Hello,

We equip physiology and embryology laboratories with microscope workstations, and need a hand-driven, oil-hydraulic, three-axis micromanipulator for glass pipettes. The user's hand must not shake the pipette, and nothing electrical may be near it. We expect to take 300 sets a year.

The pipette should move 10 mm along each of three axes, square to one another within half a degree. We want to read 1 µm, approach at 0.5 mm/s and push with at least 1 N either way. Left alone for an hour in a room steady to 0.2 °C, it should stay within 10 µm. The slope is set by hand, anywhere from level to 60° down.

The moving unit hangs from our coarse manipulator, whose clamp takes a 10 mm rod and grips 20 mm of it. It must serve either side of the microscope. Without rod, tools and oil lines, it has 50 mm of width, 75 mm of depth and 110 mm of height, travel included. With its standard holder it may weigh 300 g. Customers also fit tools on 8 mm bars and holders with 4 mm shanks; everything fastened to the fine stage comes to 105 g at most. Pipettes are 1 to 1.5 mm in diameter.

The hand unit stands on the bench, up to 0.6 m away, with the microscope stage 230 mm above the bench. It has 140 x 140 mm of bench and 160 mm of height, and must not tip when any dial is pushed sideways with 2 N. The complete set should stay under 2.1 kg.

Students will run the dials into their end stops with 10 N at the rim, and that must do no harm. The oil circuits should stand 5 bar. All use is indoors.

Regards,
Purchasing, laboratory systems

The designer's answer:

**One micrometre, and what spoils it**

Reading 1 µm by hand fixes the feed first. With a 0.25 mm pitch and 250 divisions, one line is 1 µm and the stroke takes 40 turns. On the drum's 61 mm edge the lines stand π × 61 / 250 = 0.77 mm apart. A 0.5 mm pitch would need 500 lines at 0.38 mm, too close to read easily. Two turns a second give the 0.5 mm/s.

Stick-slip is the harder enemy, because the line between hand and pipette is soft. I choose 2 x 1 mm PTFE tube, about 0.9 m in the common sleeve, which covers 0.6 m along the bench and 0.23 m up. Suppose the piston had an O-ring with 2 N of breakaway. On 50 mm² that is 0.04 MPa, which swells the tube by some 0.25 mm³, and the pipette jumps 5 µm. So each circuit gets two rolling diaphragms, which neither rub nor leak. Bore 9 and piston 6.96 give a mean diameter of 7.98 and an area of 50 mm². Master and slave cartridges are alike, so the ratio is 1:1.

The same sum settles the slides. A dovetail pressed together with 16 N rubs at two faces with about 2 × 0.15 × 16 = 4.8 N, and would jump 12 µm. I use two rows of five 3 mm balls in hardened V-rails, with two screws setting one rail at about 8 N each. Compound then beds that rail over its whole length.

**Pushing by oil, returning by spring**

Two lines an axis would drive both ways, but six tubes would drag on a unit this light. One line and a spring do it with three. The spring (0.55 wire, 22 coils, 46 mm long when free, 0.62 N/mm) is compressed 19 to 29 mm and gives 11.8 to 18.0 N. Its wire then sees 1,120 MPa, about half the strength of spring wire this thin. On Z it also lifts the stages and tool, about 2.2 N. At 0.5 mm/s, oil of 15 mPa s loses about 0.017 MPa in 1.1 m of tube, or 0.9 N. At the top of Z, 11.8 − 2.2 − 0.9 leaves 8.7 N, against the 1 N asked.

At the dial, 19.0 N of thrust costs about 7.6 N mm in the thread. Damping grease adds an estimated 15 N mm, so that the dial stays where it is let go. On a 32.5 mm radius that is 0.70 N at the fingertip. The thread's lead angle is 0.8°, so it locks itself and needs no brake.

**Stacking three slides in 110 mm**

Each slide is 33 x 20 x 10 mm, with its cartridge in a housing on its back. The hollow piston screws into a lug on the inner slider, which reaches through a slot. Z stands upright at the back, X hangs in front of it and Y below X. The X and Y sliders cross back to back in a 0.3 mm half lap under one M3 screw; a plate between them would add height and another joint. The lap's 0.04 mm play over 11 mm limits the error to 0.2°. The X housing's bracket carries the lower pair on the Z slider, located by a dowel and two countersunk screws.

The Y housing is also the tool table. An 8 mm bar is held up in its V-groove by a clamp plate with one thumb screw. For the other side of the microscope, the 10 mm rod moves to a second seat on a side arm, the bar goes into a cross V, and the plate turns a quarter onto a second thread.

The bar carries an upright with a 9 mm ball joint. The clamp turns right round on the ball's axis, so any slope can be set. It takes 4 mm shanks, and the holder's own V takes glass of 1 to 1.5 mm.

**A hand unit that stays put**

Three 65 mm dials in a row would need 195 mm. I put them on the top, right and front of a 63 mm block, where each dial's axis also points along its slide. Each spindle runs in a slit, lapped bronze nut, which a coned ring closes until the play is gone. The spindle turns, a ball passes its thrust, and a keyed pusher moves the diaphragm without twisting it.

The dial travels with the spindle. Going in, its web meets the sleeve; coming out, the spindle's collar meets the nut. The slides' own stops lie 0.5 mm further out. Ten newtons at the rim is 325 N mm, which gives 21 MPa in the spindle's 4.2 mm square.

**Making 300 sets**

At this volume no piece repays a mould or die. Housings, sliders and block are milled from aluminium 6061; both rail grooves of an outer slider are cut from one zero, so that they lie parallel. Dials, pistons and cartridge bodies are turned in brass, which cuts cleanly at fine threads. Spindles are 42CrMo4, and rails are ground 100Cr6. Flat plates are cut from sheet. Diaphragms, balls, seals, standard screws, feet and grommet are bought.

**Filled circuits that are never opened**

Each circuit, two cartridges and a tube, is filled and bled on the bench. The master goes up through the open block and out of its port, is locked in its sleeve, and goes back with it. The three tubes share one sleeve and lie in a slot that is open to the base, so the three circuits go in and come out together, still full. At the drive unit they hang in free loops, so the stages do not pull them tight. Y is built first, X across it, then both are hung on Z. A cone-point screw draws each cartridge onto its seat.

**Checking against the brief**

- Travel 10 mm, reading 1 µm, speed 0.5 mm/s: met.
- Push of 1 N either way: met, with 8.7 N at the top of Z. While a crept ball cage is pushed back there, its balls skid at about 4.9 N. With return springs 6 mm shorter, 8.1 − 2.2 − 4.9 would then leave 1.0 N, and less at speed. These give 19 × 0.62 = 11.8 N, for 3.7 N more thrust at the dial. Even with the dovetail's friction of 0.15 on the rails' 45° flanks, the two rows skid at 2 × 0.15 × 16 × √2 = 6.8 N, and 11.8 − 2.2 − 0.9 − 6.8 leaves 1.9 N at speed.
- Squareness: 0.2° between X and Y, met. Z to the other two depends on the bracket's fit, to be tested. Unless the screws' heads centre it, their 0.1 mm of play over the 9.7 mm from the dowel allows 0.6°, so it needs a second dowel or a squaring jig before release.
- Drift: to be tested. Each circuit holds about 1.6 ml, which grows 1.1 mm³ per degree and moves the pipette 22 µm. The allowed 0.2 °C moves each axis 4.4 µm, and the three together take 4.4 × √3 = 7.6 of the 10 µm; creep in tube and rubber takes an unknown share. If that is more than the 2.4 µm left, the circuit needs a stiffer tube or less oil.
- Slope: met, by a full turn.
- Rod 10 mm with 24.5 mm to grip, 8 mm bars, 4 mm shanks, glass 1 to 1.5 mm, either side: met.
- Reach of 0.6 m: met.
- Nothing electrical: met, the set has no electrics.
- Shake of the hand: only the tubes join the two units, but what still reaches the pipette isn't shown, and has to be measured there.
- Moving unit: 44 x 65 x 99 mm through its whole travel, met. With ball joint and holder it weighs 180 + 42 + 10 = 232 g, met.
- Tools of 105 g: met. One newton at 0.1 m is a couple of 9 N across ball rows 11.7 mm apart, and a single ball bears 85 N before it dents its rail.
- Hand unit: 121 x 121 x 137 mm with the dials fully out, met.
- Tipping: its weight acts about 10 mm off centre, toward the dials. 15.7 N × 23.5 / 136 = 2.7 N at the top knob, met.
- Complete set: 1.83 kg, met.
- Dials run into their stops: met, with 21 MPa in the spindle's square. At the outward stop the greased thread and the collar each take about 0.4 N mm per newton, so the thrust is about 325 / 0.8 = 410 N, which puts 69 MPa on the nut under the spindle's 6.6 mm collar; drawn phosphor bronze yields above 200. At the inward stop about as much thrust pulls on the 3.35 mm neck of the spindle's stud, with 47 MPa.
- 5 bar: the thinnest wall of the cartridge's oil chamber, 0.5 mm on a 4 mm radius, sees 4 MPa, and brass yields above 100, met. The filled circuit with its diaphragms and tube ends is to be tested, and at 6 bar: where the spring is pressed furthest, pushing 1 N while a crept cage skids can take (18.0 + 6.8 + 0.9 + 1) / 50 = 0.53 MPa.

Some weak spots stay open. A 3 mm ball on a flat flank reaches 4,600 MPa at 85 N and then dents the rail. I estimate that 16 N sideways at the bar clamp does that, or 12 N down on the pipette's screw. So the joint is steadied while its screws are turned, and the holder is taken out to change a pipette. Crossed rollers would bear more, and must replace the balls unless the buyer, who has yet to be asked, agrees to such handling.

Safety with a blocked slide is missed. A slide blocked in mid-travel must not be forced, because 10 N at the rim could then raise far more than 5 bar. A burst line could spray the user, so before release each circuit must get a relief valve that opens into a closed chamber, above 6 bar but well below what bursts the line. Its place in the circuit, and a seat that stays tight, have still to be worked out. Once it has opened, the circuit needs refilling. The drift test must include the valve, since 0.5 mm³ seeping through it in an hour already moves the pipette 10 µm. A ball cage that creeps is pushed back by its cap at the end of the stroke, and the balls skid there. The pipette's screw, forced past an estimated 100 N, breaks the glass. Splinters can cut, so safety is missed here too, and before release the screw's force on the glass must be limited to well below 100 N. A fixed stop alone can't do that for glass of 1 to 1.5 mm. A spring under the screw's head has still to be worked out, with a stop for the screw that fingers can't force into the acrylic. The model has neither the relief valves nor the limit on the screw's force.

design.py (build123d, millimetres) builds the pieces and their assembly, and ends with product, the parts list, where each made piece names the folder of its shop programs. Its other words: bodies: what moves as one, the first standing still; joins: how the copies of a body hold; joints: a tree, each at 0 in the pose drawn; stops: copies that meet at the end of a range; couples: gears, screws, belts and cables; springs: their two ends; cables: drawn only; order: each copy with the way it comes from, and how far; show: about six seconds of the product at work; stands: false if it is held, hung or bolted down; mounted: what a wall, door or bench holds; planet: wheels on a carrier; slings: cloth or cord fast to two bodies; yearly: how many are made in a year; spec: the ratings, loads, sizes and flows of such a product; drives: what moves each axis; tools: tool points with their payload. Part 1 of 3:

FILE: design.py
"""Three-axis oil-hydraulic micromanipulator: control unit, drive unit, ball joint and pipette holder."""
import math
from dataclasses import dataclass, replace

from build123d import *


# ---- Feed, the same on all three axes
STROKE = 10
LEAD = 0.25  # mm a turn of a dial
DIVISIONS = 250  # one micrometre each
OVERRUN = 0.5  # a slide's stops lie this far beyond its stroke, so that the dial stops first; slide and dial are matched at filling

# ---- Threads, holes and screw heads
COARSE = {1.6: 0.35, 2: 0.4, 2.5: 0.45, 3: 0.5, 4: 0.7, 5: 0.8}
CLEARANCE = {1.6: 1.8, 2: 2.2, 2.5: 2.7, 3: 3.4, 4: 4.5}
FINE = 0.5  # pitch of the instrument threads
DRILL_POINT = 140
LEAD_IN = 0.3
EDGE = 0.3
CAP_HEAD = {2: (3.8, 1.5), 2.5: (4.5, 2), 3: (5.5, 2.5)}  # ISO 4762: head, key
SUNK_HEAD = {1.6: 3.6, 2: 4.4, 3: 6.72, 4: 8.96}  # the countersinks of ISO 7046 to M2, and of ISO 10642 above
SUNK_RIM = {1.6: 3, 2: 3.8}  # an ISO 7046 head ends in a straight rim
PAN_HEAD_D, PAN_HEAD_H = 3.2, 1.3  # ISO 7045 M1.6
SUNK_KEY = {3: 2, 4: 2.5}
SET_KEY = {1.6: 0.7, 2: 0.9, 5: 2.5}  # ISO 4026
CONE_TIP_D = 0.5  # ISO 4027 M2: the flat on its 90 degree point
DOWEL_D, DOWEL_L, DOWEL_SLIP = 2, 5, 0.03  # ISO 2338; the pin is shut in by the piece that covers it
UP, DOWN, RIGHT, LEFT, BACK, FRONT = (0, 0, 1), (0, 0, -1), (1, 0, 0), (-1, 0, 0), (0, 1, 0), (0, -1, 0)

# ---- Cartridge, master and slave alike: z runs from the diaphragm's rim toward the tube
BORE_D, PISTON_D = 9, 6.96  # rolling diaphragm 9 x 7, 50 mm2, 0.5 ml a stroke
RUBBER_T, RIM_T, RIM_D, RIM_NIP, CROWN_GRIP = 0.25, 0.3, 10.8, 0.05, 0.16  # the flat of the rim is nipped too
BEAD_W, BEAD_H, BEAD_R, BEAD_GROOVE_W, BEAD_GROOVE_H = 0.65, 1, 0.3, 1, 0.8  # the rim's bead is keyed in the body's groove, squeezed 20%, and fills 82% of it
RECESS_D, FLANGE_D = 11.2, 11.9  # the lip between them seats on the case, which sets the bead's squeeze
CROWN_Z, CROWN_R, FOLD_Z = -1, 0.6, -4.2  # piston's crown and diaphragm's fold at mid-stroke
SEAT_D, CASE_D, CASE_L, CASE_THREAD, CASE_THREAD_L = 11.5, 11.47, 9, 12.5, 2.9
CASE_ROOM_L, CASE_NOSE_BORE = 7.8, 7.5
RING_D, RING_Z0, RING_Z1, RING_EDGE, RING_LIP_BORE = 14.5, -2.7, 2.3, 0.6, 10.1
RING_THREAD_L, SPANNER_D, SPANNER_DEPTH, SPANNER_Z = 2.9, 1.8, 0.6, -0.7
RING_LINE_Z, RING_LINE_W, RING_LINE_DEPTH = 0.7, 0.5, 0.2
FLANGE_Z, BODY_D, BODY_END = 1.5, 10, 11.5
BIG_HEX, BIG_HEX_Z, SMALL_HEX, SMALL_HEX_Z, SMALL_HEX_D = 9, 3.8, 6.5, 6.3, 7.4
CHAMBER_D, CHAMBER_L, PASSAGE_D, PORT_Z = 8, 4.6, 1.8, 9
BLEED, BLEED_L, BLEED_HEAD_D, BLEED_HEAD_H, BLEED_KEY = 2, 3, 4, 1.1, 1.3
SEAL_D, SEAL_CORD, SEAL_ROOM_D, SEAL_ROOM_H = 2, 0.5, 3.2, 0.4
NIPPLE_SEAT_D, NIPPLE_SPIGOT_D, NIPPLE_SPIGOT_L, NIPPLE_L, NIPPLE_BORE = 2.5, 2.44, 2, 6.8, 0.8
NIPPLE_THREAD, NIPPLE_PITCH, NIPPLE_SHOULDER = 3, 0.35, 2.5  # the tube's collar screws on here
STEM_D, BARB_D, BARB_TIP_D, BARB_Z, BARB_LAND, BARB_RAMP = 1.5, 1.9, 1.2, (4, 5.7), 0.2, 0.6  # the tube's end is flared warm and pushed over two barbs
TUBE_D, BUNDLE_D = 2, 5  # PTFE tube 2 x 1, and the sleeve round three of them
# The tube's collar runs four turns on its thread before it meets the tube. Its cone then closes the wall on the outer barb from 0.34 to 0.23, which holds about 20 N.
FERRULE_D, FERRULE_BORE_D, FERRULE_L, FERRULE_CONE = 4, 2.35, 7, 20
# The case screw's point bears on the nose-side flank of a V-groove, and so draws the case onto its seat's floor. It is set with thread locker at 0.06 N m, 150 N.
CASE_SCREW, CASE_SCREW_L, CASE_SCREW_Z, CASE_VEE_Z, CASE_VEE_FLOOR_W, CASE_VEE_DEPTH = 2, 3, -7.4, -7.2, 0.5, 0.5
CASE_SCREW_SIDE = {"Z": UP, "X": UP, "Y": FRONT}  # in each slide's coordinates; Z's is reached with the mounting rod unscrewed

# ---- Slide, three alike: x runs from the end plate toward the cartridge, z = 0 is the outer slider's back
SLIDE_L, SLIDE_W, SLIDE_T = 33, 20, 10
CHANNEL_W, WEB_T = 12.4, 4.3
AXIS_Z, RIM_X, HOUSING_L = 5, 27, 24  # the cartridge's axis and rim; where the room for its ring begins
RING_ROOM_D = 16
TONGUE_W, TONGUE_H, TONGUE_PLAY = 11, 0.8, 0.1
# A ball's contact bears 85 N without a dent: 16 N sideways on the bar clamp, or 12 N down on the pipette's screw. The holder is taken out of its clamp to change a pipette.
BALL_D, BALLS, BALL_PITCH, BALL_Y, BALL_Z = 3, 5, 3.5, 5.85, -7.3
RAIL_T, RAIL_H, RAIL_GAP, RAIL_PLAY, RAIL_RELIEF_W, RAIL_RELIEF_H = 1.6, 3.4, 1.4, 0.04, 1.5, 0.9  # every rail is bonded in its groove with retaining compound
RAIL_MOUTH, RAIL_MOUTH_OUT = 1.7, 0.6  # the lead-in is a cone of this radius, centred beyond the rail's end
CAGE_L, CAGE_H, CAGE_T, CAGE_HOLE = 18, 3.9, 0.5, 3.1  # at either stop of its slide it is 0.75 short of the cap
STAKE_W, STAKE_H, STAKE_OVER, STAKE_ROOT, STAKE_ANGLE = 0.7, 0.35, 0.13, 0.2, 45  # lips, staked up on both faces, keep each ball in its hole
DENT_L, DENT_W, DENT_H = 1.1, 0.35, 0.2
# Two screws set one rail on the balls, at 3.5 N mm (8 N) each. Compound is then wicked into the gap behind it, and beds it over its whole length.
PRELOAD, PRELOAD_L, PRELOAD_X, PRELOAD_GAP = 2, 2, (11.5, 27.5), 0.1
SLIDER_X0, SLIDER_L, SLIDER_W, SLIDER_TOP, SLIDER_FACE, Z_SLIDER_FACE = 8.25, 25, 11, -4.6, -11, -14
LAP_DEPTH, LAP_PLAY, LAP_SCREW, LAP_SCREW_L = 0.3, 0.04, 3, 12  # the X and Y sliders are half-lapped, which keeps them square
LUG_L, LUG_W, LUG_R, SLOT_W = 4, 8.4, 1.5, 9
PISTON_THREAD, PISTON_BORE, PISTON_CROWN_T, DRIVER_W, DRIVER_H = 6.5, 4.8, 1.5, 1, 0.8  # screwed into the lug by its slot, with thread locker
GUIDE_D, GUIDE_L, GUIDE_HEAD_D, GUIDE_HEAD_L, GUIDE_SEAT_D, END_WALL = 3, 16, 4.9, 1.2, 5, 2.5
# The spring gives 11.8 to 18.0 N over the stroke. It skids the balls, 4.9 N, while it lifts Z's 2.2 N: a cage that has crept is pushed back by its cap at the stroke's end.
SPRING_D, SPRING_WIRE, SPRING_COILS, SPRING_FREE, SHEAR_MODULUS = 4.6, 0.55, 22, 46, 79300
END_PLATE_T, END_PLATE_R, CAP_T, CAP_R = 2.5, 1.5, 1.5, 0.5
SMALL, END_SCREW_Y, END_SCREW_Z, END_SCREW_L, STOP_SCREW_Z, SHORT_L = 1.6, 7.9, -4.2, 6, -8.3, 4
CAP_W, CAP_H, CAP_SCREW_Z = 12, 6.2, -7.8
KEEPER_T, KEEPER_W, KEEPER_TOP, KEEPER_H, KEEPER_R = 0.5, 3.2, -2.4, 7.1, 1
HOUSING_SCREW, HOUSING_SCREW_L, HOUSING_SCREW_X, HOUSING_SCREW_Y = 2, 8, (10.5, 15.5), 7.3
HOUSING_SEAT_Z, HOUSING_SINK_D = 4.8, 4.2
SLIDER_X1, REACH = SLIDER_X0 + SLIDER_L, STROKE / 2 + OVERRUN
SLOT_X0, SLOT_X1, SEAT_X = SLIDER_X0 - REACH, SLIDER_X0 + LUG_L + REACH, RIM_X - CASE_L
RAIL_REACH = RAIL_GAP / 2 + RAIL_T  # from the balls' centres to a rail's back
VEE_DEPTH = BALL_D / 2 * math.sqrt(2) - RAIL_GAP / 2
PISTON_L = RIM_X + CROWN_Z - SLIDER_X0
SPRING_L = RIM_X + CROWN_Z - PISTON_CROWN_T - END_WALL
SPRING_RATE = SHEAR_MODULUS * SPRING_WIRE ** 4 / (8 * (SPRING_D - SPRING_WIRE) ** 3 * SPRING_COILS)
OIL_PUSH = round(0.5 * math.pi / 4 * ((BORE_D + PISTON_D) / 2) ** 2 - SPRING_RATE * (SPRING_FREE - SPRING_L + STROKE / 2), 1)  # at 5 bar, with the spring pressed furthest
STOP_SCREW_X = SLIDER_X0 - CAP_T - REACH - SHORT_L  # the stop screw is set to the slide's end with thread locker, its head just off the plate
CAGE_X = SLIDER_X0 + SLIDER_L / 2

# ---- Drive unit: the origin is that of the X slide
X_HOUSING_H, X_BEVEL, NOTCH_L, NOTCH_H, NOTCH_DEPTH, Z_NOTCH_DEPTH = 13.3, 6.4, 5.3, 3.4, 2, 1.2
NOTCH_R = 0.75
BRACKET_T, BRACKET_H, BRACKET_SCREW, BRACKET_SCREW_L, BRACKET_SCREW_Z = 5.7, 11, 2, 10, (16.4, 21.7)
BRACKET_DOWEL_Z, DOWEL_SEAT = 12, 2.5
Z_HOUSING_H, Z_RISE = 17.5, 0.5
ROD_D, ROD_L, ROD_X = 10, 30, 24  # fits the coarse manipulator's 10 mm clamp
ROD_THREAD, ROD_STUD_L, ROD_STUD_OUT = 5, 12, 5  # the stud is set in the rod with thread locker
ROD_FLATS, ROD_FLATS_L = 8, 5  # for the spanner that draws the rod up to 2.5 N m
ARM_L, ARM_T, ARM_H, ARM_ROD_Z = 49.5, 5.5, 14, -27  # the rod's second seat serves the other hand's set-up
ARM_SCREW, ARM_SCREW_L, ARM_SCREW_X, ARM_SCREW_Z, ARM_SINK_D, ARM_SINK_H = 2.5, 8, (22.5, 29.5), 14.8, 4.8, 2.7
CROSS_X, CROSS_Y = 22, 14.5  # where the X and the Y slider cross, each along its own slide
TABLE_FLANK_L, TABLE_H, TABLE_R, BAR_D, BAR_Z, CROSS_VEE_X = 21.5, 16.3, 0.5, 8, 18.8, 10.5
TABLE_REBATE = 2  # this far behind its L flank, the table runs on to the ring, and seats the cartridge as deep as the other housings
LEDGE_Y, LEDGE_L, LEDGE_H = -13.5, 6, 8  # the clamp plate's heel stands on it, as far behind the screw as the bar lies before it
CLAMP_X, CLAMP_L, CLAMP_T, CLAMP_TIP, CLAMP_CORNER, HEEL_W = 5, 10, 2.5, 6.8, 3, 1.2
CLAMP_SCREW, CLAMP_SCREW_L, CLAMP_SCREW_Y, CLAMP_KNOB_D, CLAMP_KNOB_H = 3, 14, -6.5, 9, 7  # greased and finger-tight, 0.18 N m, it lays 175 N on the bar
LEFT_CLAMP_Y = 6  # for the L set-up the bar lies in the cross V, and the clamp is turned a quarter onto a second hole, its heel on the table's far end
BRACKET_X = HOUSING_L - SLIDER_W / 2
TABLE_VEE_Z = BAR_Z - BAR_D / 2 * math.sqrt(2)

# ---- Ball joint: the origin is on the fixing bar's axis, in the upright's back
BAR_L, BAR_THREAD_L, BAR_PITCH, UPRIGHT_X = 52, 7, 0.75, -14.3
TEE_D, TEE_T, TEE_NECK_L, TEE_LIP, TEE_PLAY = 7, 1.3, 2, 1.3, 0.2
TEE_FLATS, TEE_FLATS_PLAY = 4.6, 0.1  # the neck's flats key the upright on the bar
DISC_D, DISC_T, DISC_BOSS_D, DISC_BOSS_T = 16, 4.5, 12, 1
FLUTES, FLUTE_D, FLUTE_DEPTH = 40, 1, 0.25
UPRIGHT_W, UPRIGHT_T, UPRIGHT_TOP, UPRIGHT_FOOT, UPRIGHT_R, TEE_END = 10.5, 4, 18.5, -17.5, 0.5, -6
SOCKET_D, SOCKET_Y, SOCKET_TOP, NECK_TOP, SOCKET_RIM_D, SOCKET_RIM_TOP = 14, -19.2, -6.6, -8.3, 12, -5.8
NECK_R = 5.5  # where the neck meets the socket
JOINT_BALL_D, JOINT_BALL_Z, SOCKET_BORE, SEAT_ANGLE = 9, -14.3, 9.5, 30
GATE_W, GATE_TOP, STUD_D, STUD_PITCH, STUD_THREAD_L = 6.6, -12.5, 3, 0.35, 4.1  # the stud swings up into the gate
STUD_COLLAR_D, STUD_COLLAR_T, STUD_L = 4.5, 0.8, 8  # the clamp is screwed up to the collar with thread locker
KNOB_D, KNOB_T, KNOB_THREAD, KNOB_STEM_L, KNOB_TOP = 16, 3.3, 10, 6.2, -0.6  # brass in the aluminium socket, and greased, so that the fine thread doesn't gall
PAD_D, PAD_T, PAD_SEAT_D, PAD_CUP_D, PAD_SEAT_L = 6.9, 2.6, 7, 6, 2
YAW, DROOP, PITCH = 15, 5, 17

# ---- Bar clamp and pipette holder: x runs along the holder bar, away from the pipette
HOLDER_D, HOLDER_L, HOLDER_END, STUD_Z = 4, 120, 52.5, -1.5
JAW_L, JAW_FRONT, JAW_BACK, JAW_FOOT, JAW_LIP, JAW_TOP, JAW_STEP = 17.5, -3.5, 11.4, -4.8, -0.9, 0.8, 2.1
JAW_NOTCH_L, JAW_NOTCH_Z, RIDGE_Y, RIDGE_W = 8, -3.7, 7.7, 1
JAW_PLATE_L, JAW_PLATE_FRONT, PLATE_T, PLATE_R, JAW_SCREW_Y = 11.5, -1.5, 1, 1, 4.3
FENCE_T, FENCE_H, FENCE_PLAY = 0.9, 1.8, 0.1  # behind each pressure plate; it keeps the plate from turning with its screw
LIFT_D, LIFT_WIRE, LIFT_COILS, LIFT_FREE, LIFT_L, LIFT_ROOM_D = 3.4, 0.3, 4, 4.4, 2.4, 3.6  # 1.2 N; it lifts a pressure plate up to 2 mm as its screw is eased
THUMB, THUMB_L, THUMB_D, THUMB_H, THUMB_NECK_D, THUMB_NECK_H = 2.5, 7.8, 6, 5, 4.5, 1
HEAD_L, HEAD_W, HEAD_TOP, HEAD_FOOT, HEAD_NOSE_L, HEAD_NOSE_T, HEAD_SEAT_L = 22, 8.5, 3.4, -3, 11, 0.8, 6
HEAD_SCREW_X, HEAD_SCREW_Y, HEAD_SCREW_L, HEAD_SCREW_H, HEAD_GLUE = -9, 0.8, 8.8, 4, 0.05
HEAD_PLATE_L, HEAD_PLATE_T, HEAD_RIDGE_W = 9, 2, 2
HEAD_RIDGE_DROP = 0.15  # the ridge lies below the top of the thinnest glass, so that the plate rocks on its back edge and always bears on the glass
HEAD_PLATE_HOLE = 2.9  # lets the plate tilt onto glass of 1.5 mm
GLASS_D, GLASS_BORE, GLASS_L, GLASS_TAPER_L, GLASS_TIP_D, GLASS_Y, GLASS_Z, GLASS_END = 1, 0.6, 51.5, 9, 0.2, -2, 3.7, 4.5
HEAD_X, HEAD_PLATE_BACK = HOLDER_END - HOLDER_L + HEAD_L, HEAD_W / 2 - FENCE_T - FENCE_PLAY
HOLDER_BAR_L = HOLDER_END - HEAD_X + HEAD_SEAT_L
JAW_VEE_Z, GLASS_VEE_Z = -HOLDER_D / 2 * math.sqrt(2), GLASS_Z - GLASS_D / 2 * math.sqrt(2)

# ---- Control unit; in each dial's pieces z runs outward from the block's face
FOOT_D, FOOT_TIP_D, FOOT_H, FOOT_AT = 10, 8.4, 3, 33.5
BASE_W, BASE_T, BASE_R, SOFT_R = 82, 8, 4, 1.5
BLOCK_W, BLOCK_H, DIAL_AXIS_Z = 63, 77.5, 40
BLOCK_WALL, BLOCK_ROOM_R, BASE_SCREW, BASE_SCREW_L, BASE_SCREW_AT = 6, 10, 4, 16, 26.5
OUTLET_Z, OUTLET_ROOM_D, OUTLET_SLOT_W = 11, 14, 5.5  # the slot is open to the base, so that filled circuits are laid in and lifted out unopened
BLEED_HOLE_D = 6  # in the back wall, in line with the Z master's bleed screw
GROMMET_HOLE, GROMMET_PANEL, GROMMET_BORE, GROMMET_D, GROMMET_LIP = 8, 1.5, 5, 12, 1.8
TIE_W, TIE_T, TIE_HEAD, TIE_OUT, TIE_Z = 2.5, 1, (4.7, 4.7, 3.6), 68, 14
COLLAR_D, COLLAR_H, COLLAR_FLOOR, COLLAR_ROOM_D = 59, 22, 7, 53
SEAM_Z, SEAM_W, SEAM_DEPTH = 4.5, 0.5, 0.2  # a fine line round each collar
PORT_D, SPIGOT_D, SPIGOT_L, COLLAR_SCREW, COLLAR_SCREW_L, COLLAR_SCREW_R = 30, 29.9, 2, 3, 12, 21
INDEX_W, INDEX_L, INDEX_T, INDEX_FLAT, INDEX_TICK_L, ENGRAVE_W, ENGRAVE_H = 7, 11.5, 0.6, 28.7, (3.5, 5.5), 0.15, 0.3
SLEEVE_SEAT_D, SLEEVE_D, SLEEVE_Z0, SLEEVE_FLANGE_D, SLEEVE_FLANGE_T = 17, 16.96, -9.5, 29, 4
# As in a micrometer, the nut is lapped to its spindle and slit, and a coned ring closes it until the play is gone.
# In damping grease the dial then turns at 15 N mm, and stays where it is let go; the ring is set with thread locker.
NOSE_THREAD, NOSE_THREAD_TOP, FINGER_D, FINGER_TIP_D, TAPER_L, SLIT_W, SLIT_L = 10, 15.5, 8.4, 7.6, 3, 0.5, 6.5
ADJUSTER_D, ADJUSTER_Z0, ADJUSTER_Z1, ADJUSTER_THREAD_L, ADJUSTER_SQUEEZE = 13, 12.3, 22, 4.5, 0.02
SLEEVE_SCREW, SLEEVE_SCREW_L, SLEEVE_SCREW_R = 2.5, 8, 11.5
MASTER_RIM_Z, GUIDE_BORE, GUIDE_END_D, NUT_FACE_Z, KEY_Z = -12.5, 7, 6.8, 13.6, 1.2
KEY_D, KEY_HOLE, KEY_TIP, KEY_L, KEY_HEAD_D, KEY_HEAD_H, KEY_SEAT_D = 1.97, 2, 2.7, 4, 3.4, 1.5, 3.5  # its head sets its depth, and the collar shuts it in
VENT_D, VENT_Z = 2, -3.3  # lets the air behind the master's diaphragm out
SPINDLE, SPINDLE_NOSE_D, SPINDLE_COLLAR_D, SPINDLE_COLLAR_T, SPINDLE_STUD, SPINDLE_STUD_L = 6, 3.94, 6.6, 1, 4, 11  # M6 x 0.25
SQUARE, SQUARE_CORNERS_D, SQUARE_L, SQUARE_PLAY, SQUARE_PILOT = 4.2, 5.2, 2.9, 0.03, 4.3  # the square by which the dial turns the spindle
PUSHER_TAIL_Z, PUSHER_BORE, THRUST_BALL_D, KEYWAY_W, KEYWAY_FLOOR, KEYWAY_END_Z = 7.3, 4, 3, 2.1, 2.5, -4.1
# The garter screw keeps the pusher on the spindle. It is run to the groove's floor and eased a quarter turn, with thread locker: the longest then lies 0.1 inside the pusher.
GARTER, GARTER_L, GARTER_Z, GARTER_TIP, GARTER_FLOOR, GARTER_W = 1.6, 2, 4.4, 1.1, 2, 2.15
DIAL_D, DIAL_FACE, DIAL_H, DIAL_RIM_H, DIAL_CONE_D, DIAL_EDGE_D, DIAL_EDGE = 65, 31.5, 15, 5.5, 64, 61, 0.5
DIAL_WEB_T, DIAL_ROOM_D = 4, 59.6  # the web sits on the spindle's square, under the knob
TICK_L, TICK_ANGLE = (1.5, 2.2, 3), 60  # unit, fifth and tenth divisions: V-lines as fine as the index line
LOCK_D, LOCK_H, LOCK_NECK_D, LOCK_NECK_H = 15.5, 11.5, 14, 3
WEB_Z = DIAL_FACE - DIAL_WEB_T
SLEEVE_TOP, SPINDLE_COLLAR_Z = WEB_Z - STROKE / 2, NUT_FACE_Z - STROKE / 2  # the dial's inward and outward stops
PUSHER_CROWN_Z = MASTER_RIM_Z - CROWN_Z

# ---- On the bench: the drive unit hangs at the height of a microscope's stage, the control unit stands behind it
DRIVE_AT, CONTROL_AT = (0, 0, 226), (-380, 150, 0)
FORK_AT, FORK_LEAN = (40, 58, -23), 36  # where the tubes leave their sleeve, behind the drive unit


# ---- Features that the pieces share
@dataclass(frozen=True)
class Bore:
    """A hole at `at` whose mouth looks along `out`. depth is that of the full diameter, or of the thread."""
    at: tuple
    out: tuple
    d: float
    depth: float
    kind: str = "drilled"  # drilled, flat (flat-bottomed), reamed, tapped, or milled with a flat floor
    through: bool = False
    pitch: float = 0
    mouth: float = 0  # diameter of a 90 degree countersink or lead-in
    blunt: bool = False  # a thread's pilot hole is flat-bottomed

    @property
    def lead(self):
        return self.pitch or COARSE[self.d]

    @property
    def pilot(self):
        return round(self.d - self.lead, 2) if self.kind == "tapped" else round(self.d - 0.2, 1) if self.kind == "reamed" else self.d

    @property
    def pilot_depth(self):
        return self.depth if self.through else self.depth + {"tapped": 1.6 * (self.pitch or COARSE.get(self.d, 0)), "reamed": 0.6}.get(self.kind, 0)

    @property
    def point(self):
        return 0 if self.blunt or self.kind in ("flat", "milled") else cone_height(self.pilot, DRILL_POINT)

    def room(self):
        lip = (self.mouth - self.d) / 2 if self.mouth else 0
        profile = [(0, 0), (self.d + 2 * lip, 0), (self.d, -lip), (self.d, -self.depth)]
        profile += [(0, -self.depth)] if self.through else [(self.pilot, -self.depth), (self.pilot, -self.pilot_depth), (0, -self.pilot_depth - self.point)]
        with BuildPart() as room:
            revolve(half_section(list(dict.fromkeys(profile))), Axis.Z)
        return Plane(self.at, z_dir=self.out) * room.part


def cone_height(d, angle):
    return d / 2 / math.tan(math.radians(angle / 2))


def polar(r, degrees, z=0):
    return (r * math.cos(math.radians(degrees)), r * math.sin(math.radians(degrees)), z)


def tapped(at, out, d, grip, pitch=0):
    """A blind thread for a screw that enters by grip."""
    return Bore(at, out, d, round(grip + 1.6 * (pitch or COARSE[d]), 2), "tapped", pitch=pitch)


def clear(at, out, screw, length, sunk=False):
    return Bore(at, out, CLEARANCE[screw], length, through=True, mouth=SUNK_HEAD[screw] if sunk else 0)


def rooms(bores):
    return [bore.room() for bore in bores]


def half_section(profile):
    """Half of a turned piece, from (diameter, z) corners; a third number chamfers the corner, or rounds it if negative."""
    with BuildSketch(Plane.XZ) as section:
        with BuildLine():
            Polyline(*[(d / 2, z) for d, z, *_ in profile], close=True)
        make_face()
        for d, z, size in (corner for corner in profile if len(corner) == 3):
            corner = section.vertices().sort_by_distance((d / 2, z, 0))[0]
            chamfer(corner, size) if size > 0 else fillet(corner, -size)
    return section.sketch


def relief(thread, pitch, shoulder, way):
    """The run-out groove of a thread that leaves a shoulder toward way: floor diameter, from z, to z."""
    width = 1.1 if pitch <= FINE else 1.5
    return (round(thread - 1.3 * pitch, 2), *sorted((shoulder, shoulder + way * width)))


def groove(floor, z0, z1, outside):
    return half_section([(floor, z0), (outside, z0), (outside, z1), (floor, z1)])


def block(xs, ys, zs):
    """A box between two x, two y and two z."""
    return Solid.make_box(*(abs(b - a) for a, b in (xs, ys, zs)), Plane((min(xs), min(ys), min(zs))))


def both(width):
    return (-width / 2, width / 2)


def outline(plane, points):
    with BuildSketch(plane) as sketch:
        with BuildLine():
            Polyline(*points, close=True)
        make_face()
    return sketch.sketch


def vee(y, apex, top):
    return [(y, apex), (y + top - apex, top), (y - top + apex, top)]


def turned(profile, bores=(), reliefs=()):
    with BuildPart() as piece:
        revolve(half_section(profile), Axis.Z)
        for floor, z0, z1 in reliefs:
            revolve(groove(floor, z0, z1, max(corner[0] for corner in profile) + 1), Axis.Z, mode=Mode.SUBTRACT)
        for room in rooms(bores):
            add(room, mode=Mode.SUBTRACT)
    return piece.part


def outside_hexagon(across, z0, z1):
    """What lies outside a hexagon; two of its flats look along x."""
    with BuildPart() as waste:
        with BuildSketch(Plane.XY.offset(z0)):
            Circle(across)
            RegularPolygon(across / 2, 6, major_radius=False, rotation=30, mode=Mode.SUBTRACT)
        extrude(amount=z1 - z0)
    return waste.part


def outside_flats(across, z0, z1):
    """What lies outside two flats that look along y."""
    return [block(both(2 * across), (side * across / 2, side * across), (z0, z1)) for side in (1, -1)]


def coil(d, wire, length):
    with BuildPart() as spring:
        with BuildSketch():
            Circle(d / 2)
            Circle(d / 2 - wire, mode=Mode.SUBTRACT)
        extrude(amount=length)
    return spring.part


def flutes(d, z0, z1):
    with BuildPart() as cuts:
        with BuildSketch(Plane.XY.offset(z0)):
            with PolarLocations(d / 2 + FLUTE_D / 2 - FLUTE_DEPTH, FLUTES):
                Circle(FLUTE_D / 2)
        extrude(amount=z1 - z0)
    return cuts.part


# ---- Cartridge
CASE_NOSE = [(CASE_NOSE_BORE, -CASE_L), (CASE_D, -CASE_L, LEAD_IN)]
CASE_VEE_D, CASE_VEE_FLOOR = CASE_D - 2 * CASE_VEE_DEPTH, [CASE_VEE_Z + z for z in both(CASE_VEE_FLOOR_W)]
CASE_VEE = [(CASE_D, CASE_VEE_FLOOR[0] - CASE_VEE_DEPTH), *[(CASE_VEE_D, z) for z in CASE_VEE_FLOOR], (CASE_D, CASE_VEE_FLOOR[1] + CASE_VEE_DEPTH)]
CASE_MOUTH = [(CASE_D, -CASE_THREAD_L), (CASE_THREAD, -CASE_THREAD_L, EDGE), (CASE_THREAD, 0, EDGE), (BORE_D, 0, -0.2), (BORE_D, -CASE_ROOM_L), (CASE_NOSE_BORE, -CASE_ROOM_L)]
CASE_PROFILE = CASE_NOSE + CASE_VEE + CASE_MOUTH
CASE_SCREW_TOP = CASE_VEE_D / 2 + CASE_VEE_FLOOR[0] - CASE_SCREW_Z + CONE_TIP_D / 2 + CASE_SCREW_L  # from the axis, with its point on the flank
RING_LINE = (RING_D - 2 * RING_LINE_DEPTH, RING_LINE_Z, RING_LINE_Z + RING_LINE_W)
RING_PROFILE = [(RING_LIP_BORE, RING_Z0), (RING_D, RING_Z0, EDGE), (RING_D, RING_Z1, RING_EDGE), (RING_LIP_BORE, RING_Z1)]
RING_BORES = [Bore((0, 0, RING_Z0), DOWN, CASE_THREAD - FINE, FLANGE_Z - RING_Z0, "flat"), Bore((0, 0, RING_Z0), DOWN, CASE_THREAD, RING_THREAD_L, "tapped", True, FINE)]
SPANNER_HOLES = [Bore((side * RING_D / 2, 0, SPANNER_Z), (side, 0, 0), SPANNER_D, SPANNER_DEPTH, "flat") for side in (1, -1)]
BODY_PROFILE = [(0, RIM_T + CHAMBER_L), (CHAMBER_D, RIM_T + CHAMBER_L), (CHAMBER_D, RIM_T, 0.2), (RECESS_D, RIM_T), (RECESS_D, 0), (FLANGE_D, 0), (FLANGE_D, FLANGE_Z),
                (BODY_D, FLANGE_Z), (BODY_D, SMALL_HEX_Z, EDGE), (SMALL_HEX_D, SMALL_HEX_Z), (SMALL_HEX_D, BODY_END, DIAL_EDGE), (0, BODY_END)]
BODY_BORE = Bore((0, 0, 0), DOWN, PASSAGE_D, PORT_Z)
BODY_PORTS = [Bore((SMALL_HEX / 2, 0, PORT_Z), RIGHT, NIPPLE_SEAT_D, NIPPLE_SPIGOT_L + 0.3),
              Bore((-SMALL_HEX / 2, 0, PORT_Z), LEFT, SEAL_ROOM_D, SEAL_ROOM_H, "flat"), tapped((-SMALL_HEX / 2, 0, PORT_Z), LEFT, BLEED, BLEED_L)]
BODY_PASSAGE = Bore((SMALL_HEX / 2, 0, PORT_Z), RIGHT, BLEED - COARSE[BLEED], SMALL_HEX, through=True)
NIPPLE_ROOT = [(NIPPLE_BORE, -NIPPLE_SPIGOT_L), (NIPPLE_SPIGOT_D, -NIPPLE_SPIGOT_L, 0.2), (NIPPLE_SPIGOT_D, 0), (NIPPLE_THREAD, 0), (NIPPLE_THREAD, NIPPLE_SHOULDER, 0.2), (BARB_D, NIPPLE_SHOULDER)]
NIPPLE_WAIST = [(BARB_D, BARB_Z[0] + BARB_LAND), (STEM_D, BARB_Z[0] + BARB_LAND + BARB_RAMP), (STEM_D, BARB_Z[1]), (BARB_D, BARB_Z[1])]
NIPPLE_TIP = [(BARB_D, BARB_Z[1] + BARB_LAND), (BARB_TIP_D, NIPPLE_L), (NIPPLE_BORE, NIPPLE_L)]
NIPPLE_PROFILE, NIPPLE_STEM = NIPPLE_ROOT + NIPPLE_WAIST + NIPPLE_TIP, (STEM_D, NIPPLE_SHOULDER, BARB_Z[0])
FERRULE_THREAD = replace(tapped((0, 0, 0), DOWN, NIPPLE_THREAD, NIPPLE_SHOULDER, NIPPLE_PITCH), through=True)
FERRULE_CONE_Z = BARB_Z[1] - cone_height(FERRULE_THREAD.pilot - FERRULE_BORE_D, FERRULE_CONE)
FERRULE_PROFILE = [(FERRULE_THREAD.pilot, 0), (FERRULE_D, 0, 0.2), (FERRULE_D, FERRULE_L, EDGE), (FERRULE_BORE_D, FERRULE_L), (FERRULE_BORE_D, BARB_Z[1]),
                   (FERRULE_THREAD.pilot, FERRULE_CONE_Z)]


def make_cartridge_case():
    return turned(CASE_PROFILE)


def make_screw_ring():
    return turned(RING_PROFILE, RING_BORES + SPANNER_HOLES, [RING_LINE])


def make_cartridge_body():
    with BuildPart() as body:
        revolve(half_section(BODY_PROFILE), Axis.Z)
        revolve(groove(RECESS_D - 2 * BEAD_GROOVE_W, 0, BEAD_GROOVE_H, RECESS_D), Axis.Z, mode=Mode.SUBTRACT)  # takes the diaphragm's bead
        add(outside_hexagon(BIG_HEX, BIG_HEX_Z, SMALL_HEX_Z), mode=Mode.SUBTRACT)
        add(outside_hexagon(SMALL_HEX, SMALL_HEX_Z, BODY_END), mode=Mode.SUBTRACT)
        for room in rooms([BODY_BORE, *BODY_PORTS, BODY_PASSAGE]):
            add(room, mode=Mode.SUBTRACT)
    return body.part


def make_nipple():
    return turned(NIPPLE_PROFILE, reliefs=[NIPPLE_STEM])


def make_tube_collar():
    """A knurled nut: it clears the tube on the inner barb, and is screwed home until its cone has pressed it on the outer one."""
    return turned(FERRULE_PROFILE, [FERRULE_THREAD])


def make_diaphragm():
    """A top hat of nitrile on cloth with a beaded rim, folded back between piston and case as it lies at mid-stroke."""
    gap, skin = (BORE_D - PISTON_D) / 2, 2 * RUBBER_T
    fold, crown = FOLD_Z - gap / 2, CROWN_Z + RUBBER_T
    air = [(0, CROWN_Z), (PISTON_D - CROWN_GRIP, CROWN_Z, -CROWN_R), (PISTON_D - CROWN_GRIP, fold, -0.49 * gap), (BORE_D, fold, -0.49 * gap), (BORE_D, -RIM_NIP), (RIM_D, -RIM_NIP)]
    bead = [(RIM_D, BEAD_H - RIM_NIP, -BEAD_R), (RIM_D - 2 * BEAD_W, BEAD_H - RIM_NIP, -BEAD_R), (RIM_D - 2 * BEAD_W, RIM_T)]
    oil = [(BORE_D - skin, RIM_T, -RUBBER_T), (BORE_D - skin, fold + RUBBER_T, -0.49 * (gap - skin)),
           (PISTON_D + skin, fold + RUBBER_T, -0.49 * (gap - skin)), (PISTON_D + skin, crown, -CROWN_R - RUBBER_T), (0, crown)]
    return turned(air + bead + oil)


# ---- Slide
GROOVE_Z = (BALL_Z - (RAIL_H + RAIL_PLAY) / 2, BALL_Z + (RAIL_H + RAIL_PLAY) / 2)
OUTER_GROOVES = [(-BALL_Y - RAIL_REACH, -CHANNEL_W / 2), (CHANNEL_W / 2, BALL_Y + RAIL_REACH + PRELOAD_GAP)]
HOUSING_GRIP = HOUSING_SCREW_L - HOUSING_SEAT_Z
OUTER_BORES = [*[tapped((x, y, 0), UP, HOUSING_SCREW, HOUSING_GRIP) for x in HOUSING_SCREW_X for y in both(2 * HOUSING_SCREW_Y)],
               *[tapped((x, y, END_SCREW_Z), out, SMALL, END_SCREW_L - END_PLATE_T) for x, out in ((0, LEFT), (SLIDE_L, RIGHT)) for y in both(2 * END_SCREW_Y)],
               *[Bore((x, SLIDE_W / 2, BALL_Z), BACK, PRELOAD, SLIDE_W / 2 - OUTER_GROOVES[1][1], "tapped", True) for x in PRELOAD_X]]


def make_outer_slider():
    with BuildPart() as outer:
        add(block((0, SLIDE_L), both(SLIDE_W), (-SLIDE_T, 0)))
        chamfer(outer.edges().filter_by(Axis.X).group_by(Axis.Z)[0], EDGE)
        add(block((0, SLIDE_L), both(CHANNEL_W), (-SLIDE_T, -WEB_T)), mode=Mode.SUBTRACT)
        add([block((0, SLIDE_L), ys, GROOVE_Z) for ys in OUTER_GROOVES], mode=Mode.SUBTRACT)
        add(block((0, SLIDE_L), both(TONGUE_W), (-TONGUE_H - TONGUE_PLAY, 0)), mode=Mode.SUBTRACT)
        with BuildSketch():  # the slot for the lug; its far end is the slide's stop
            with Locations(((SLOT_X0 + SLOT_X1 - OVERRUN) / 2, 0)):
                RectangleRounded(SLOT_X1 - SLOT_X0 + OVERRUN, SLOT_W, LUG_R)
        extrude(amount=-WEB_T, mode=Mode.SUBTRACT)
        with BuildSketch(Plane.YZ.offset(HOUSING_L)):  # the trough under the cartridge's ring
            with Locations((0, AXIS_Z)):
                Circle(RING_ROOM_D / 2)
        extrude(amount=SLIDE_L - HOUSING_L, mode=Mode.SUBTRACT)
        add(rooms(OUTER_BORES), mode=Mode.SUBTRACT)
    return outer.part


SLIDER_BORES = [Bore((SLIDER_X0 + LUG_L, 0, AXIS_Z), RIGHT, PISTON_THREAD, LUG_L, "tapped", True, FINE),
                *[tapped((x, 0, CAP_SCREW_Z), out, SMALL, SHORT_L - CAP_T) for x, out in ((SLIDER_X0, LEFT), (SLIDER_X1, RIGHT))]]
LAP_Z = SLIDER_FACE + LAP_DEPTH
X_SLIDER_BORES = [clear((CROSS_X, 0, SLIDER_TOP), UP, LAP_SCREW, SLIDER_TOP - LAP_Z, sunk=True)]
Y_SLIDER_BORES = [Bore((CROSS_Y, 0, LAP_Z), DOWN, LAP_SCREW, SLIDER_TOP - LAP_Z, "tapped", True)]
Z_SLIDER_BORES = [*[tapped((z - Z_RISE, 0, Z_SLIDER_FACE), DOWN, BRACKET_SCREW, BRACKET_SCREW_L - BRACKET_T) for z in BRACKET_SCREW_Z],
                  Bore((BRACKET_DOWEL_Z - Z_RISE, 0, Z_SLIDER_FACE), DOWN, DOWEL_D, DOWEL_L - DOWEL_SEAT, "reamed")]


def inner_slider(face, bores, lap=None):
    """The slider between the ball rows, with the lug that carries the piston."""
    with BuildPart() as slider:
        with BuildSketch(Plane.XY.offset(SLIDER_TOP)):
            with Locations((SLIDER_X0 + LUG_L / 2, 0)):
                RectangleRounded(LUG_L, LUG_W, LUG_R)
        extrude(amount=AXIS_Z + LUG_W / 2 - SLIDER_TOP)
        with BuildSketch(Plane.YZ.offset(SLIDER_X0)):  # the lug's round top
            with Locations((0, AXIS_Z)):
                Rectangle(SLIDER_W, LUG_W, align=(Align.CENTER, Align.MIN))
                Circle(LUG_W / 2, mode=Mode.SUBTRACT)
        extrude(amount=LUG_L, mode=Mode.SUBTRACT)
        add(block((SLIDER_X0, SLIDER_X1), both(SLIDER_W), (face, SLIDER_TOP)))
        add([block((SLIDER_X0, SLIDER_X1), (side * (BALL_Y - RAIL_REACH), side * SLIDER_W), GROOVE_Z) for side in (1, -1)], mode=Mode.SUBTRACT)
        if lap:
            add(block([lap + x for x in both(SLIDER_W + LAP_PLAY)], both(SLIDER_W), (face, LAP_Z)), mode=Mode.SUBTRACT)
        else:  # a lip that covers the cap's edge
            add(block((SLIDER_X1, SLIDER_X1 + CAP_T), both(SLIDER_W), (face, SLIDER_FACE)))
        add(rooms(SLIDER_BORES + bores), mode=Mode.SUBTRACT)
    return slider.part


def make_x_slider():
    return inner_slider(SLIDER_FACE, X_SLIDER_BORES, CROSS_X)


def make_y_slider():
    return inner_slider(SLIDER_FACE, Y_SLIDER_BORES, CROSS_Y)


def make_z_slider():
    return inner_slider(Z_SLIDER_FACE, Z_SLIDER_BORES)


RAIL_FLANK = [(VEE_DEPTH, 0), (RAIL_RELIEF_W / 2, RAIL_RELIEF_W / 2 - VEE_DEPTH), (RAIL_RELIEF_W / 2, -RAIL_RELIEF_H)]
RAIL_GROOVE = RAIL_FLANK + [(-y, z) for y, z in reversed(RAIL_FLANK)]


def rail(length):
    """Hardened, with a ground 90 degree V that looks along z, a relief at its root for the wheel, and a lead-in for the balls at each end."""
    with BuildPart() as piece:
        add(block((0, length), both(RAIL_H), (-RAIL_T, 0)))
        extrude(outline(Plane.YZ, RAIL_GROOVE), length, dir=RIGHT, mode=Mode.SUBTRACT)
        with Locations((-RAIL_MOUTH_OUT, 0), (length + RAIL_MOUTH_OUT, 0)):
            add(turned([(0, 0), (2 * RAIL_MOUTH, 0), (0, -RAIL_MOUTH)]), mode=Mode.SUBTRACT)
    return piece.part


def make_outer_rail():
    return rail(SLIDE_L)


def make_inner_rail():
    return rail(SLIDER_L)


BALL_X = [(k - (BALLS - 1) / 2) * BALL_PITCH for k in range(BALLS)]


def cage_strip():
    with BuildPart() as cage:
        with BuildSketch():
            RectangleRounded(CAGE_L, CAGE_H, CAP_R)
            with Locations(*[(x, 0) for x in BALL_X]):
                Circle(CAGE_HOLE / 2, mode=Mode.SUBTRACT)
        extrude(amount=CAGE_T)
    return cage.part


def make_ball_cage():
    """With the balls in their holes, a chisel dents the strip twice beside each on either face, and raises lips over them; the lips run between the rails."""
    edge = CAGE_HOLE / 2
    lip = [(edge, 0), (edge + STAKE_ROOT, 0), (edge - STAKE_OVER / 3, STAKE_H), (edge - STAKE_OVER, STAKE_H), (edge - STAKE_OVER, 0.8 * STAKE_H)]
    dent = [(edge + STAKE_ROOT + u, v) for u, v in ((0, 0), (DENT_W, 0), (DENT_W / 2, -DENT_H))]
    with BuildPart() as cage:
        add(cage_strip())
        for face, out in ((0, -1), (CAGE_T, 1)):
            for x in BALL_X:
                for angle in (out * STAKE_ANGLE, out * STAKE_ANGLE + 180):
                    section = Plane((x, 0, face), x_dir=polar(1, angle), z_dir=polar(1, angle - out * 90))
                    extrude(outline(section, lip), STAKE_W / 2, both=True)
                    extrude(outline(section, dent), DENT_L / 2, both=True, mode=Mode.SUBTRACT)
    return cage.part


# End plate, cap and rail stop lie flat: their x is the slide's y, their y the slide's z.
END_PLATE_BORES = [*[clear((y, END_SCREW_Z, END_PLATE_T), UP, SMALL, END_PLATE_T) for y in both(2 * END_SCREW_Y)],
                   Bore((0, STOP_SCREW_Z, END_PLATE_T), UP, SMALL, END_PLATE_T, "tapped", True)]
CAP_BORES = [clear((0, 0, CAP_T), UP, SMALL, CAP_T, sunk=True)]


def make_end_plate():
    with BuildPart() as plate:
        with BuildSketch() as face:
            Rectangle(SLIDE_W, SLIDE_T, align=(Align.CENTER, Align.MAX))
            fillet(face.vertices().group_by(Axis.Y)[0], END_PLATE_R)
        extrude(amount=END_PLATE_T)
        add(rooms(END_PLATE_BORES), mode=Mode.SUBTRACT)
    return plate.part


def make_slider_cap():
    with BuildPart() as cap:
        with BuildSketch():
            RectangleRounded(CAP_W, CAP_H, CAP_R)
        extrude(amount=CAP_T)
        add(rooms(CAP_BORES), mode=Mode.SUBTRACT)
    return cap.part


def make_rail_stop():
    """Keeps an outer rail from creeping out."""
    with BuildPart() as stop:
        with BuildSketch():
            with Locations((0, KEEPER_TOP - KEEPER_H / 2)):
                RectangleRounded(KEEPER_W, KEEPER_H, KEEPER_R)
            with Locations((0, END_SCREW_Z)):
                Circle(CLEARANCE[SMALL] / 2, mode=Mode.SUBTRACT)
        extrude(amount=KEEPER_T)
    return stop.part


PISTON_PROFILE = [(0, 0), (PISTON_THREAD, 0, LEAD_IN), (PISTON_THREAD, LUG_L), (PISTON_D, LUG_L), (PISTON_D, PISTON_L, -CROWN_R), (0, PISTON_L)]
PISTON_RELIEF = relief(PISTON_THREAD, FINE, LUG_L, -1)
PISTON_BORES = [Bore((0, 0, 0), DOWN, PISTON_BORE, PISTON_L - PISTON_CROWN_T, "flat", mouth=PISTON_BORE + 0.4)]
GUIDE_PROFILE = [(0, -GUIDE_HEAD_L), (GUIDE_HEAD_D, -GUIDE_HEAD_L, LEAD_IN), (GUIDE_HEAD_D, 0), (GUIDE_D, 0), (GUIDE_D, GUIDE_L, DIAL_EDGE), (0, GUIDE_L)]


def make_piston():
    with BuildPart() as piston:
        add(turned(PISTON_PROFILE, PISTON_BORES, [PISTON_RELIEF]))
        add(block(both(PISTON_D), both(DRIVER_W), (0, DRIVER_H)), mode=Mode.SUBTRACT)
    return piston.part


def make_guide_rod():
    return turned(GUIDE_PROFILE)


def make_return_spring():
    return coil(SPRING_D, SPRING_WIRE, SPRING_L)


# ---- The three housings, in their slides' coordinates
CASE_SCREW_AT = Vector(RIM_X + CASE_SCREW_Z, 0, AXIS_Z)


def housing_bores(axis, height, screws):
    """Cartridge seat, piston room, guide rod's seat, set screw, and the screws into the outer slider."""
    mouth, side = HOUSING_L, CASE_SCREW_SIDE[axis]
    wall = height - AXIS_Z if side == UP else SLIDE_W / 2
    return [Bore((mouth, 0, AXIS_Z), RIGHT, SEAT_D, mouth - SEAT_X, "milled", mouth=SEAT_D + 2 * LEAD_IN),
            Bore((mouth, 0, AXIS_Z), RIGHT, SLOT_W, mouth - END_WALL, "flat"),
            Bore((END_WALL, 0, AXIS_Z), RIGHT, GUIDE_SEAT_D, GUIDE_HEAD_L, "flat"),
            Bore(tuple(CASE_SCREW_AT + wall * Vector(side)), side, CASE_SCREW, wall - SEAT_D / 2 + 0.2, "tapped", True),
            *[Bore((x, y, height), UP, HOUSING_SINK_D, height - HOUSING_SEAT_Z, "flat") for x, y in screws],
            *[clear((x, y, 0), DOWN, HOUSING_SCREW, HOUSING_SEAT_Z) for x, y in screws]]


def housing(length, height):
    """A block with a tongue for the outer slider's groove, and a channel for the lug."""
    with BuildPart() as piece:
        add(block((0, length), both(SLIDE_W), (0, height)))
        add(block((0, SEAT_X), both(TONGUE_W - LAP_PLAY), (-TONGUE_H, 0)))
        with BuildSketch(Plane.XY.offset(-TONGUE_H)):
            with Locations((END_WALL + length, 0)):
                RectangleRounded(2 * length, SLOT_W, LUG_R)
        extrude(amount=AXIS_Z + TONGUE_H, mode=Mode.SUBTRACT)
    return piece.part

def notch(side, depth, closed=False):
    """The notch in a housing's flank, beside the cartridge's ring; it runs out at the housing's end unless it is closed."""
    length = NOTCH_L + (0 if closed else 2 * NOTCH_R)
    with BuildPart() as room:
        with BuildSketch(Plane.XZ.offset(-side * SLIDE_W / 2)):
            with Locations((HOUSING_L - NOTCH_L + length / 2, NOTCH_H / 2 - NOTCH_R)):
                RectangleRounded(length, NOTCH_H + 2 * NOTCH_R, NOTCH_R)
        extrude(amount=side * depth)
    return room.part


X_NOTCH, Z_NOTCH, TABLE_NOTCH = (-1, NOTCH_DEPTH), (1, Z_NOTCH_DEPTH, True), (1, NOTCH_DEPTH)
Z_HOUSING_SCREWS = [(x, y) for x in HOUSING_SCREW_X for y in both(2 * HOUSING_SCREW_Y)]
X_HOUSING_SCREWS = TABLE_SCREWS = Z_HOUSING_SCREWS[:2]  # the table's are sunk in its cross V, between the lines where the bar touches
BRACKET_FACE = SLIDE_W / 2 - BRACKET_T
X_HOUSING_BORES = [*housing_bores("X", X_HOUSING_H, X_HOUSING_SCREWS),
                   *[clear((BRACKET_X, BRACKET_FACE, z), FRONT, BRACKET_SCREW, BRACKET_T, sunk=True) for z in BRACKET_SCREW_Z],
                   Bore((BRACKET_X, SLIDE_W / 2, BRACKET_DOWEL_Z), BACK, DOWEL_D + DOWEL_SLIP, DOWEL_SEAT + 0.3, "reamed")]
Z_HOUSING_BORES = [Bore((SLIDE_L, 0, AXIS_Z), RIGHT, RING_ROOM_D, SLIDE_L - HOUSING_L, "milled", mouth=RING_ROOM_D + 2 * LEAD_IN),
                   *housing_bores("Z", Z_HOUSING_H, Z_HOUSING_SCREWS),
                   Bore((ROD_X, 0, Z_HOUSING_H), UP, ROD_THREAD, Z_HOUSING_H - AXIS_Z - SLOT_W / 2, "tapped", True),
                   *[tapped((x, -SLIDE_W / 2, ARM_SCREW_Z), FRONT, ARM_SCREW, ARM_SCREW_L - ARM_T + ARM_SINK_H) for x in ARM_SCREW_X]]
CLAMP_Z = BAR_Z + BAR_D / 2
LEDGE = ([CLAMP_X + x for x in both(LEDGE_L)], (LEDGE_Y, -SLIDE_W / 2), (TABLE_H - LEDGE_H, TABLE_H))
REBATE = ((TABLE_FLANK_L, HOUSING_L), (SLIDE_W / 2 - TABLE_REBATE, SLIDE_W / 2), (-TONGUE_H, TABLE_H))
CLAMP_SEATS = {"R": (CLAMP_X, CLAMP_SCREW_Y), "L": (CROSS_VEE_X - CLAMP_SCREW_Y, LEFT_CLAMP_Y)}
TABLE_BORES = [*housing_bores("Y", TABLE_H, TABLE_SCREWS),
               *[tapped((x, y, TABLE_H), UP, CLAMP_SCREW, CLAMP_SCREW_L - CLAMP_T - CLAMP_Z + TABLE_H) for x, y in CLAMP_SEATS.values()]]
BRACKET = ((HOUSING_L - SLIDER_W, HOUSING_L), (BRACKET_FACE, SLIDE_W / 2), (X_HOUSING_H, X_HOUSING_H + BRACKET_H))


def make_x_housing():
    """Its bracket hangs the X slide on the Z slider."""
    with BuildPart() as piece:
        add(housing(HOUSING_L, X_HOUSING_H))
        chamfer(piece.edges().filter_by(Axis.X).group_by(Axis.Z)[-1].sort_by(Axis.Y)[0], X_BEVEL)
        add(block(*BRACKET))
        chamfer(piece.edges().group_by(Axis.Z)[-1], EDGE)
        add(notch(*X_NOTCH), mode=Mode.SUBTRACT)
        for room in rooms(X_HOUSING_BORES):
            add(room, mode=Mode.SUBTRACT)
    return piece.part


def make_z_housing():
    with BuildPart() as piece:
        add(housing(SLIDE_L, Z_HOUSING_H))
        add(notch(*Z_NOTCH), mode=Mode.SUBTRACT)
        for room in rooms(Z_HOUSING_BORES):
            add(room, mode=Mode.SUBTRACT)
    return piece.part


def make_tool_table():
    """The Y slide's housing; two like V-grooves take the ball joint's 8 mm fixing bar, lengthwise for the R set-up and across for the L."""
    with BuildPart() as piece:
        add(housing(HOUSING_L, TABLE_H))
        fillet(piece.edges().filter_by(Axis.Z).group_by(Axis.X)[0].sort_by(Axis.Y)[-1], TABLE_R)
        add(block(*LEDGE))
        add(block(*REBATE), mode=Mode.SUBTRACT)
        extrude(outline(Plane.YZ, vee(0, TABLE_VEE_Z, TABLE_H)), HOUSING_L, dir=RIGHT, mode=Mode.SUBTRACT)
        extrude(outline(Plane.XZ, vee(CROSS_VEE_X, TABLE_VEE_Z, TABLE_H)), -LEDGE_Y, both=True, mode=Mode.SUBTRACT)
        add(notch(*TABLE_NOTCH), mode=Mode.SUBTRACT)
        for room in rooms(TABLE_BORES):
            add(room, mode=Mode.SUBTRACT)
    return piece.part


ARM_Y = -SLIDE_W / 2 - ARM_T
ARM_BORES = [*[Bore((x, ARM_Y, ARM_SCREW_Z), FRONT, ARM_SINK_D, ARM_SINK_H, "flat") for x in ARM_SCREW_X],
             *[clear((x, ARM_Y, ARM_SCREW_Z), FRONT, ARM_SCREW, ARM_T) for x in ARM_SCREW_X],
             Bore((ROD_X, ARM_Y, ARM_ROD_Z), FRONT, ROD_THREAD, ARM_T, "tapped", True)]


def make_side_arm():
    with BuildPart() as arm:
        add(block((SLIDE_L - ARM_H, SLIDE_L), (ARM_Y, -SLIDE_W / 2), (Z_HOUSING_H - ARM_L, Z_HOUSING_H)))
        chamfer(arm.faces().sort_by(Axis.Y)[0].edges(), EDGE)
        for room in rooms(ARM_BORES):
            add(room, mode=Mode.SUBTRACT)
    return arm.part


ROD_PROFILE = [(0, 0), (ROD_D, 0, EDGE), (ROD_D, ROD_L, DIAL_EDGE), (0, ROD_L)]
ROD_BORE = tapped((0, 0, 0), DOWN, ROD_THREAD, ROD_STUD_L - ROD_STUD_OUT)


def make_mounting_rod():
    with BuildPart() as rod:
        add(turned(ROD_PROFILE, [ROD_BORE]))
        add(outside_flats(ROD_FLATS, 0, ROD_FLATS_L), mode=Mode.SUBTRACT)
    return rod.part


CLAMP_BORES = [clear((0, CLAMP_SCREW_Y, 0), DOWN, CLAMP_SCREW, CLAMP_T)]
HEEL_H = CLAMP_Z - TABLE_H


def clamp_face():
    with BuildSketch() as face:
        with Locations((0, (CLAMP_TIP + LEDGE_Y) / 2)):
            Rectangle(CLAMP_L, CLAMP_TIP - LEDGE_Y)
        fillet(face.vertices().group_by(Axis.Y)[-1], CLAMP_CORNER)
    return face.sketch


def make_clamp_plate():
    """An L: its heel stands on the table, and its tip presses the fixing bar into the V."""
    with BuildPart() as plate:
        extrude(clamp_face(), CLAMP_T, dir=UP)
        add(block(both(CLAMP_L), (LEDGE_Y, LEDGE_Y + HEEL_W), (-HEEL_H, 0)))
        add(rooms(CLAMP_BORES), mode=Mode.SUBTRACT)
    return plate.part


def thumb_profile(thread, length, d, h):
    return [(0, -length), (thread, -length, EDGE), (thread, 0), (THUMB_NECK_D, 0), (THUMB_NECK_D, THUMB_NECK_H), (d, THUMB_NECK_H, EDGE), (d, h, DIAL_EDGE), (0, h)]


CLAMP_SCREW_PROFILE = thumb_profile(CLAMP_SCREW, CLAMP_SCREW_L, CLAMP_KNOB_D, CLAMP_KNOB_H)
THUMB_PROFILE = thumb_profile(THUMB, THUMB_L, THUMB_D, THUMB_H)
CLAMP_SCREW_RELIEF, THUMB_RELIEF = (relief(thread, COARSE[thread], 0, -1) for thread in (CLAMP_SCREW, THUMB))


def make_clamp_screw():
    return turned(CLAMP_SCREW_PROFILE, reliefs=[CLAMP_SCREW_RELIEF])


def make_thumb_screw():
    return turned(THUMB_PROFILE, reliefs=[THUMB_RELIEF])


# ---- Ball joint
BAR_SHOULDER = TEE_NECK_L - TEE_LIP
BAR_PROFILE = [(0, -TEE_LIP - TEE_T), (TEE_D, -TEE_LIP - TEE_T, EDGE), (TEE_D, BAR_SHOULDER), (BAR_D, BAR_SHOULDER + (BAR_D - TEE_D) / 2),
               (BAR_D, BAR_L, DIAL_EDGE), (0, BAR_L)]
BAR_NECK = (TEE_FLATS, -TEE_LIP, BAR_SHOULDER)
DISC_PROFILE = [(0, 0), (DISC_BOSS_D, 0), (DISC_BOSS_D, DISC_BOSS_T), (DISC_D, DISC_BOSS_T, EDGE), (DISC_D, DISC_T, EDGE), (0, DISC_T)]
DISC_BORES = [Bore((0, 0, DISC_T), UP, BAR_D, DISC_T, "tapped", True, BAR_PITCH)]


def make_fixing_bar():
    """Its T-head rides in the upright's slot, keyed by the neck's flats; the lock disc runs on the thread behind it."""
    with BuildPart() as bar:
        add(turned(BAR_PROFILE))
        add(outside_flats(*BAR_NECK), mode=Mode.SUBTRACT)
    return bar.part


def make_lock_disc():
    with BuildPart() as disc:
        add(turned(DISC_PROFILE, DISC_BORES))
        add(flutes(DISC_D, DISC_BOSS_T, DISC_T), mode=Mode.SUBTRACT)
    return disc.part


SEAT_APEX_Z = JOINT_BALL_Z - JOINT_BALL_D / 2 / math.sin(math.radians(SEAT_ANGLE))
SEAT_TOP_Z = SEAT_APEX_Z + cone_height(SOCKET_BORE, 2 * SEAT_ANGLE)
SEAT_MOUTH_D = 2 * (UPRIGHT_FOOT - SEAT_APEX_Z) * math.tan(math.radians(SEAT_ANGLE))
SOCKET_THREAD = Bore((0, SOCKET_Y, SOCKET_RIM_TOP), UP, KNOB_THREAD, SOCKET_RIM_TOP - KNOB_TOP + KNOB_T + KNOB_STEM_L + 1, "tapped", True, FINE)
TEE_FLOOR = -TEE_LIP - TEE_T - TEE_PLAY
TEE_SLOT = [(TEE_FLATS + TEE_FLATS_PLAY, 0, TEE_END - TEE_D / 2), (TEE_D + TEE_PLAY, -TEE_LIP, TEE_END)]  # width, from y, centre of its lower end


def upright_foot():
    with BuildSketch(Plane.XY.offset(UPRIGHT_FOOT)) as foot:
        Rectangle(UPRIGHT_W, -SOCKET_Y, align=(Align.CENTER, Align.MAX))
        with Locations((0, SOCKET_Y)):
            Circle(SOCKET_D / 2)
        fillet(foot.vertices().group_by(Axis.Y)[-2], NECK_R)
        fillet(foot.vertices().group_by(Axis.Y)[-1], UPRIGHT_R)
    return foot.sketch


def upright_post():
    with BuildPart() as post:
        with BuildSketch(Plane.XY.offset(NECK_TOP)):
            RectangleRounded(UPRIGHT_W, UPRIGHT_T, UPRIGHT_R, align=(Align.CENTER, Align.MAX))
        extrude(amount=UPRIGHT_TOP - NECK_TOP)
    return post.part
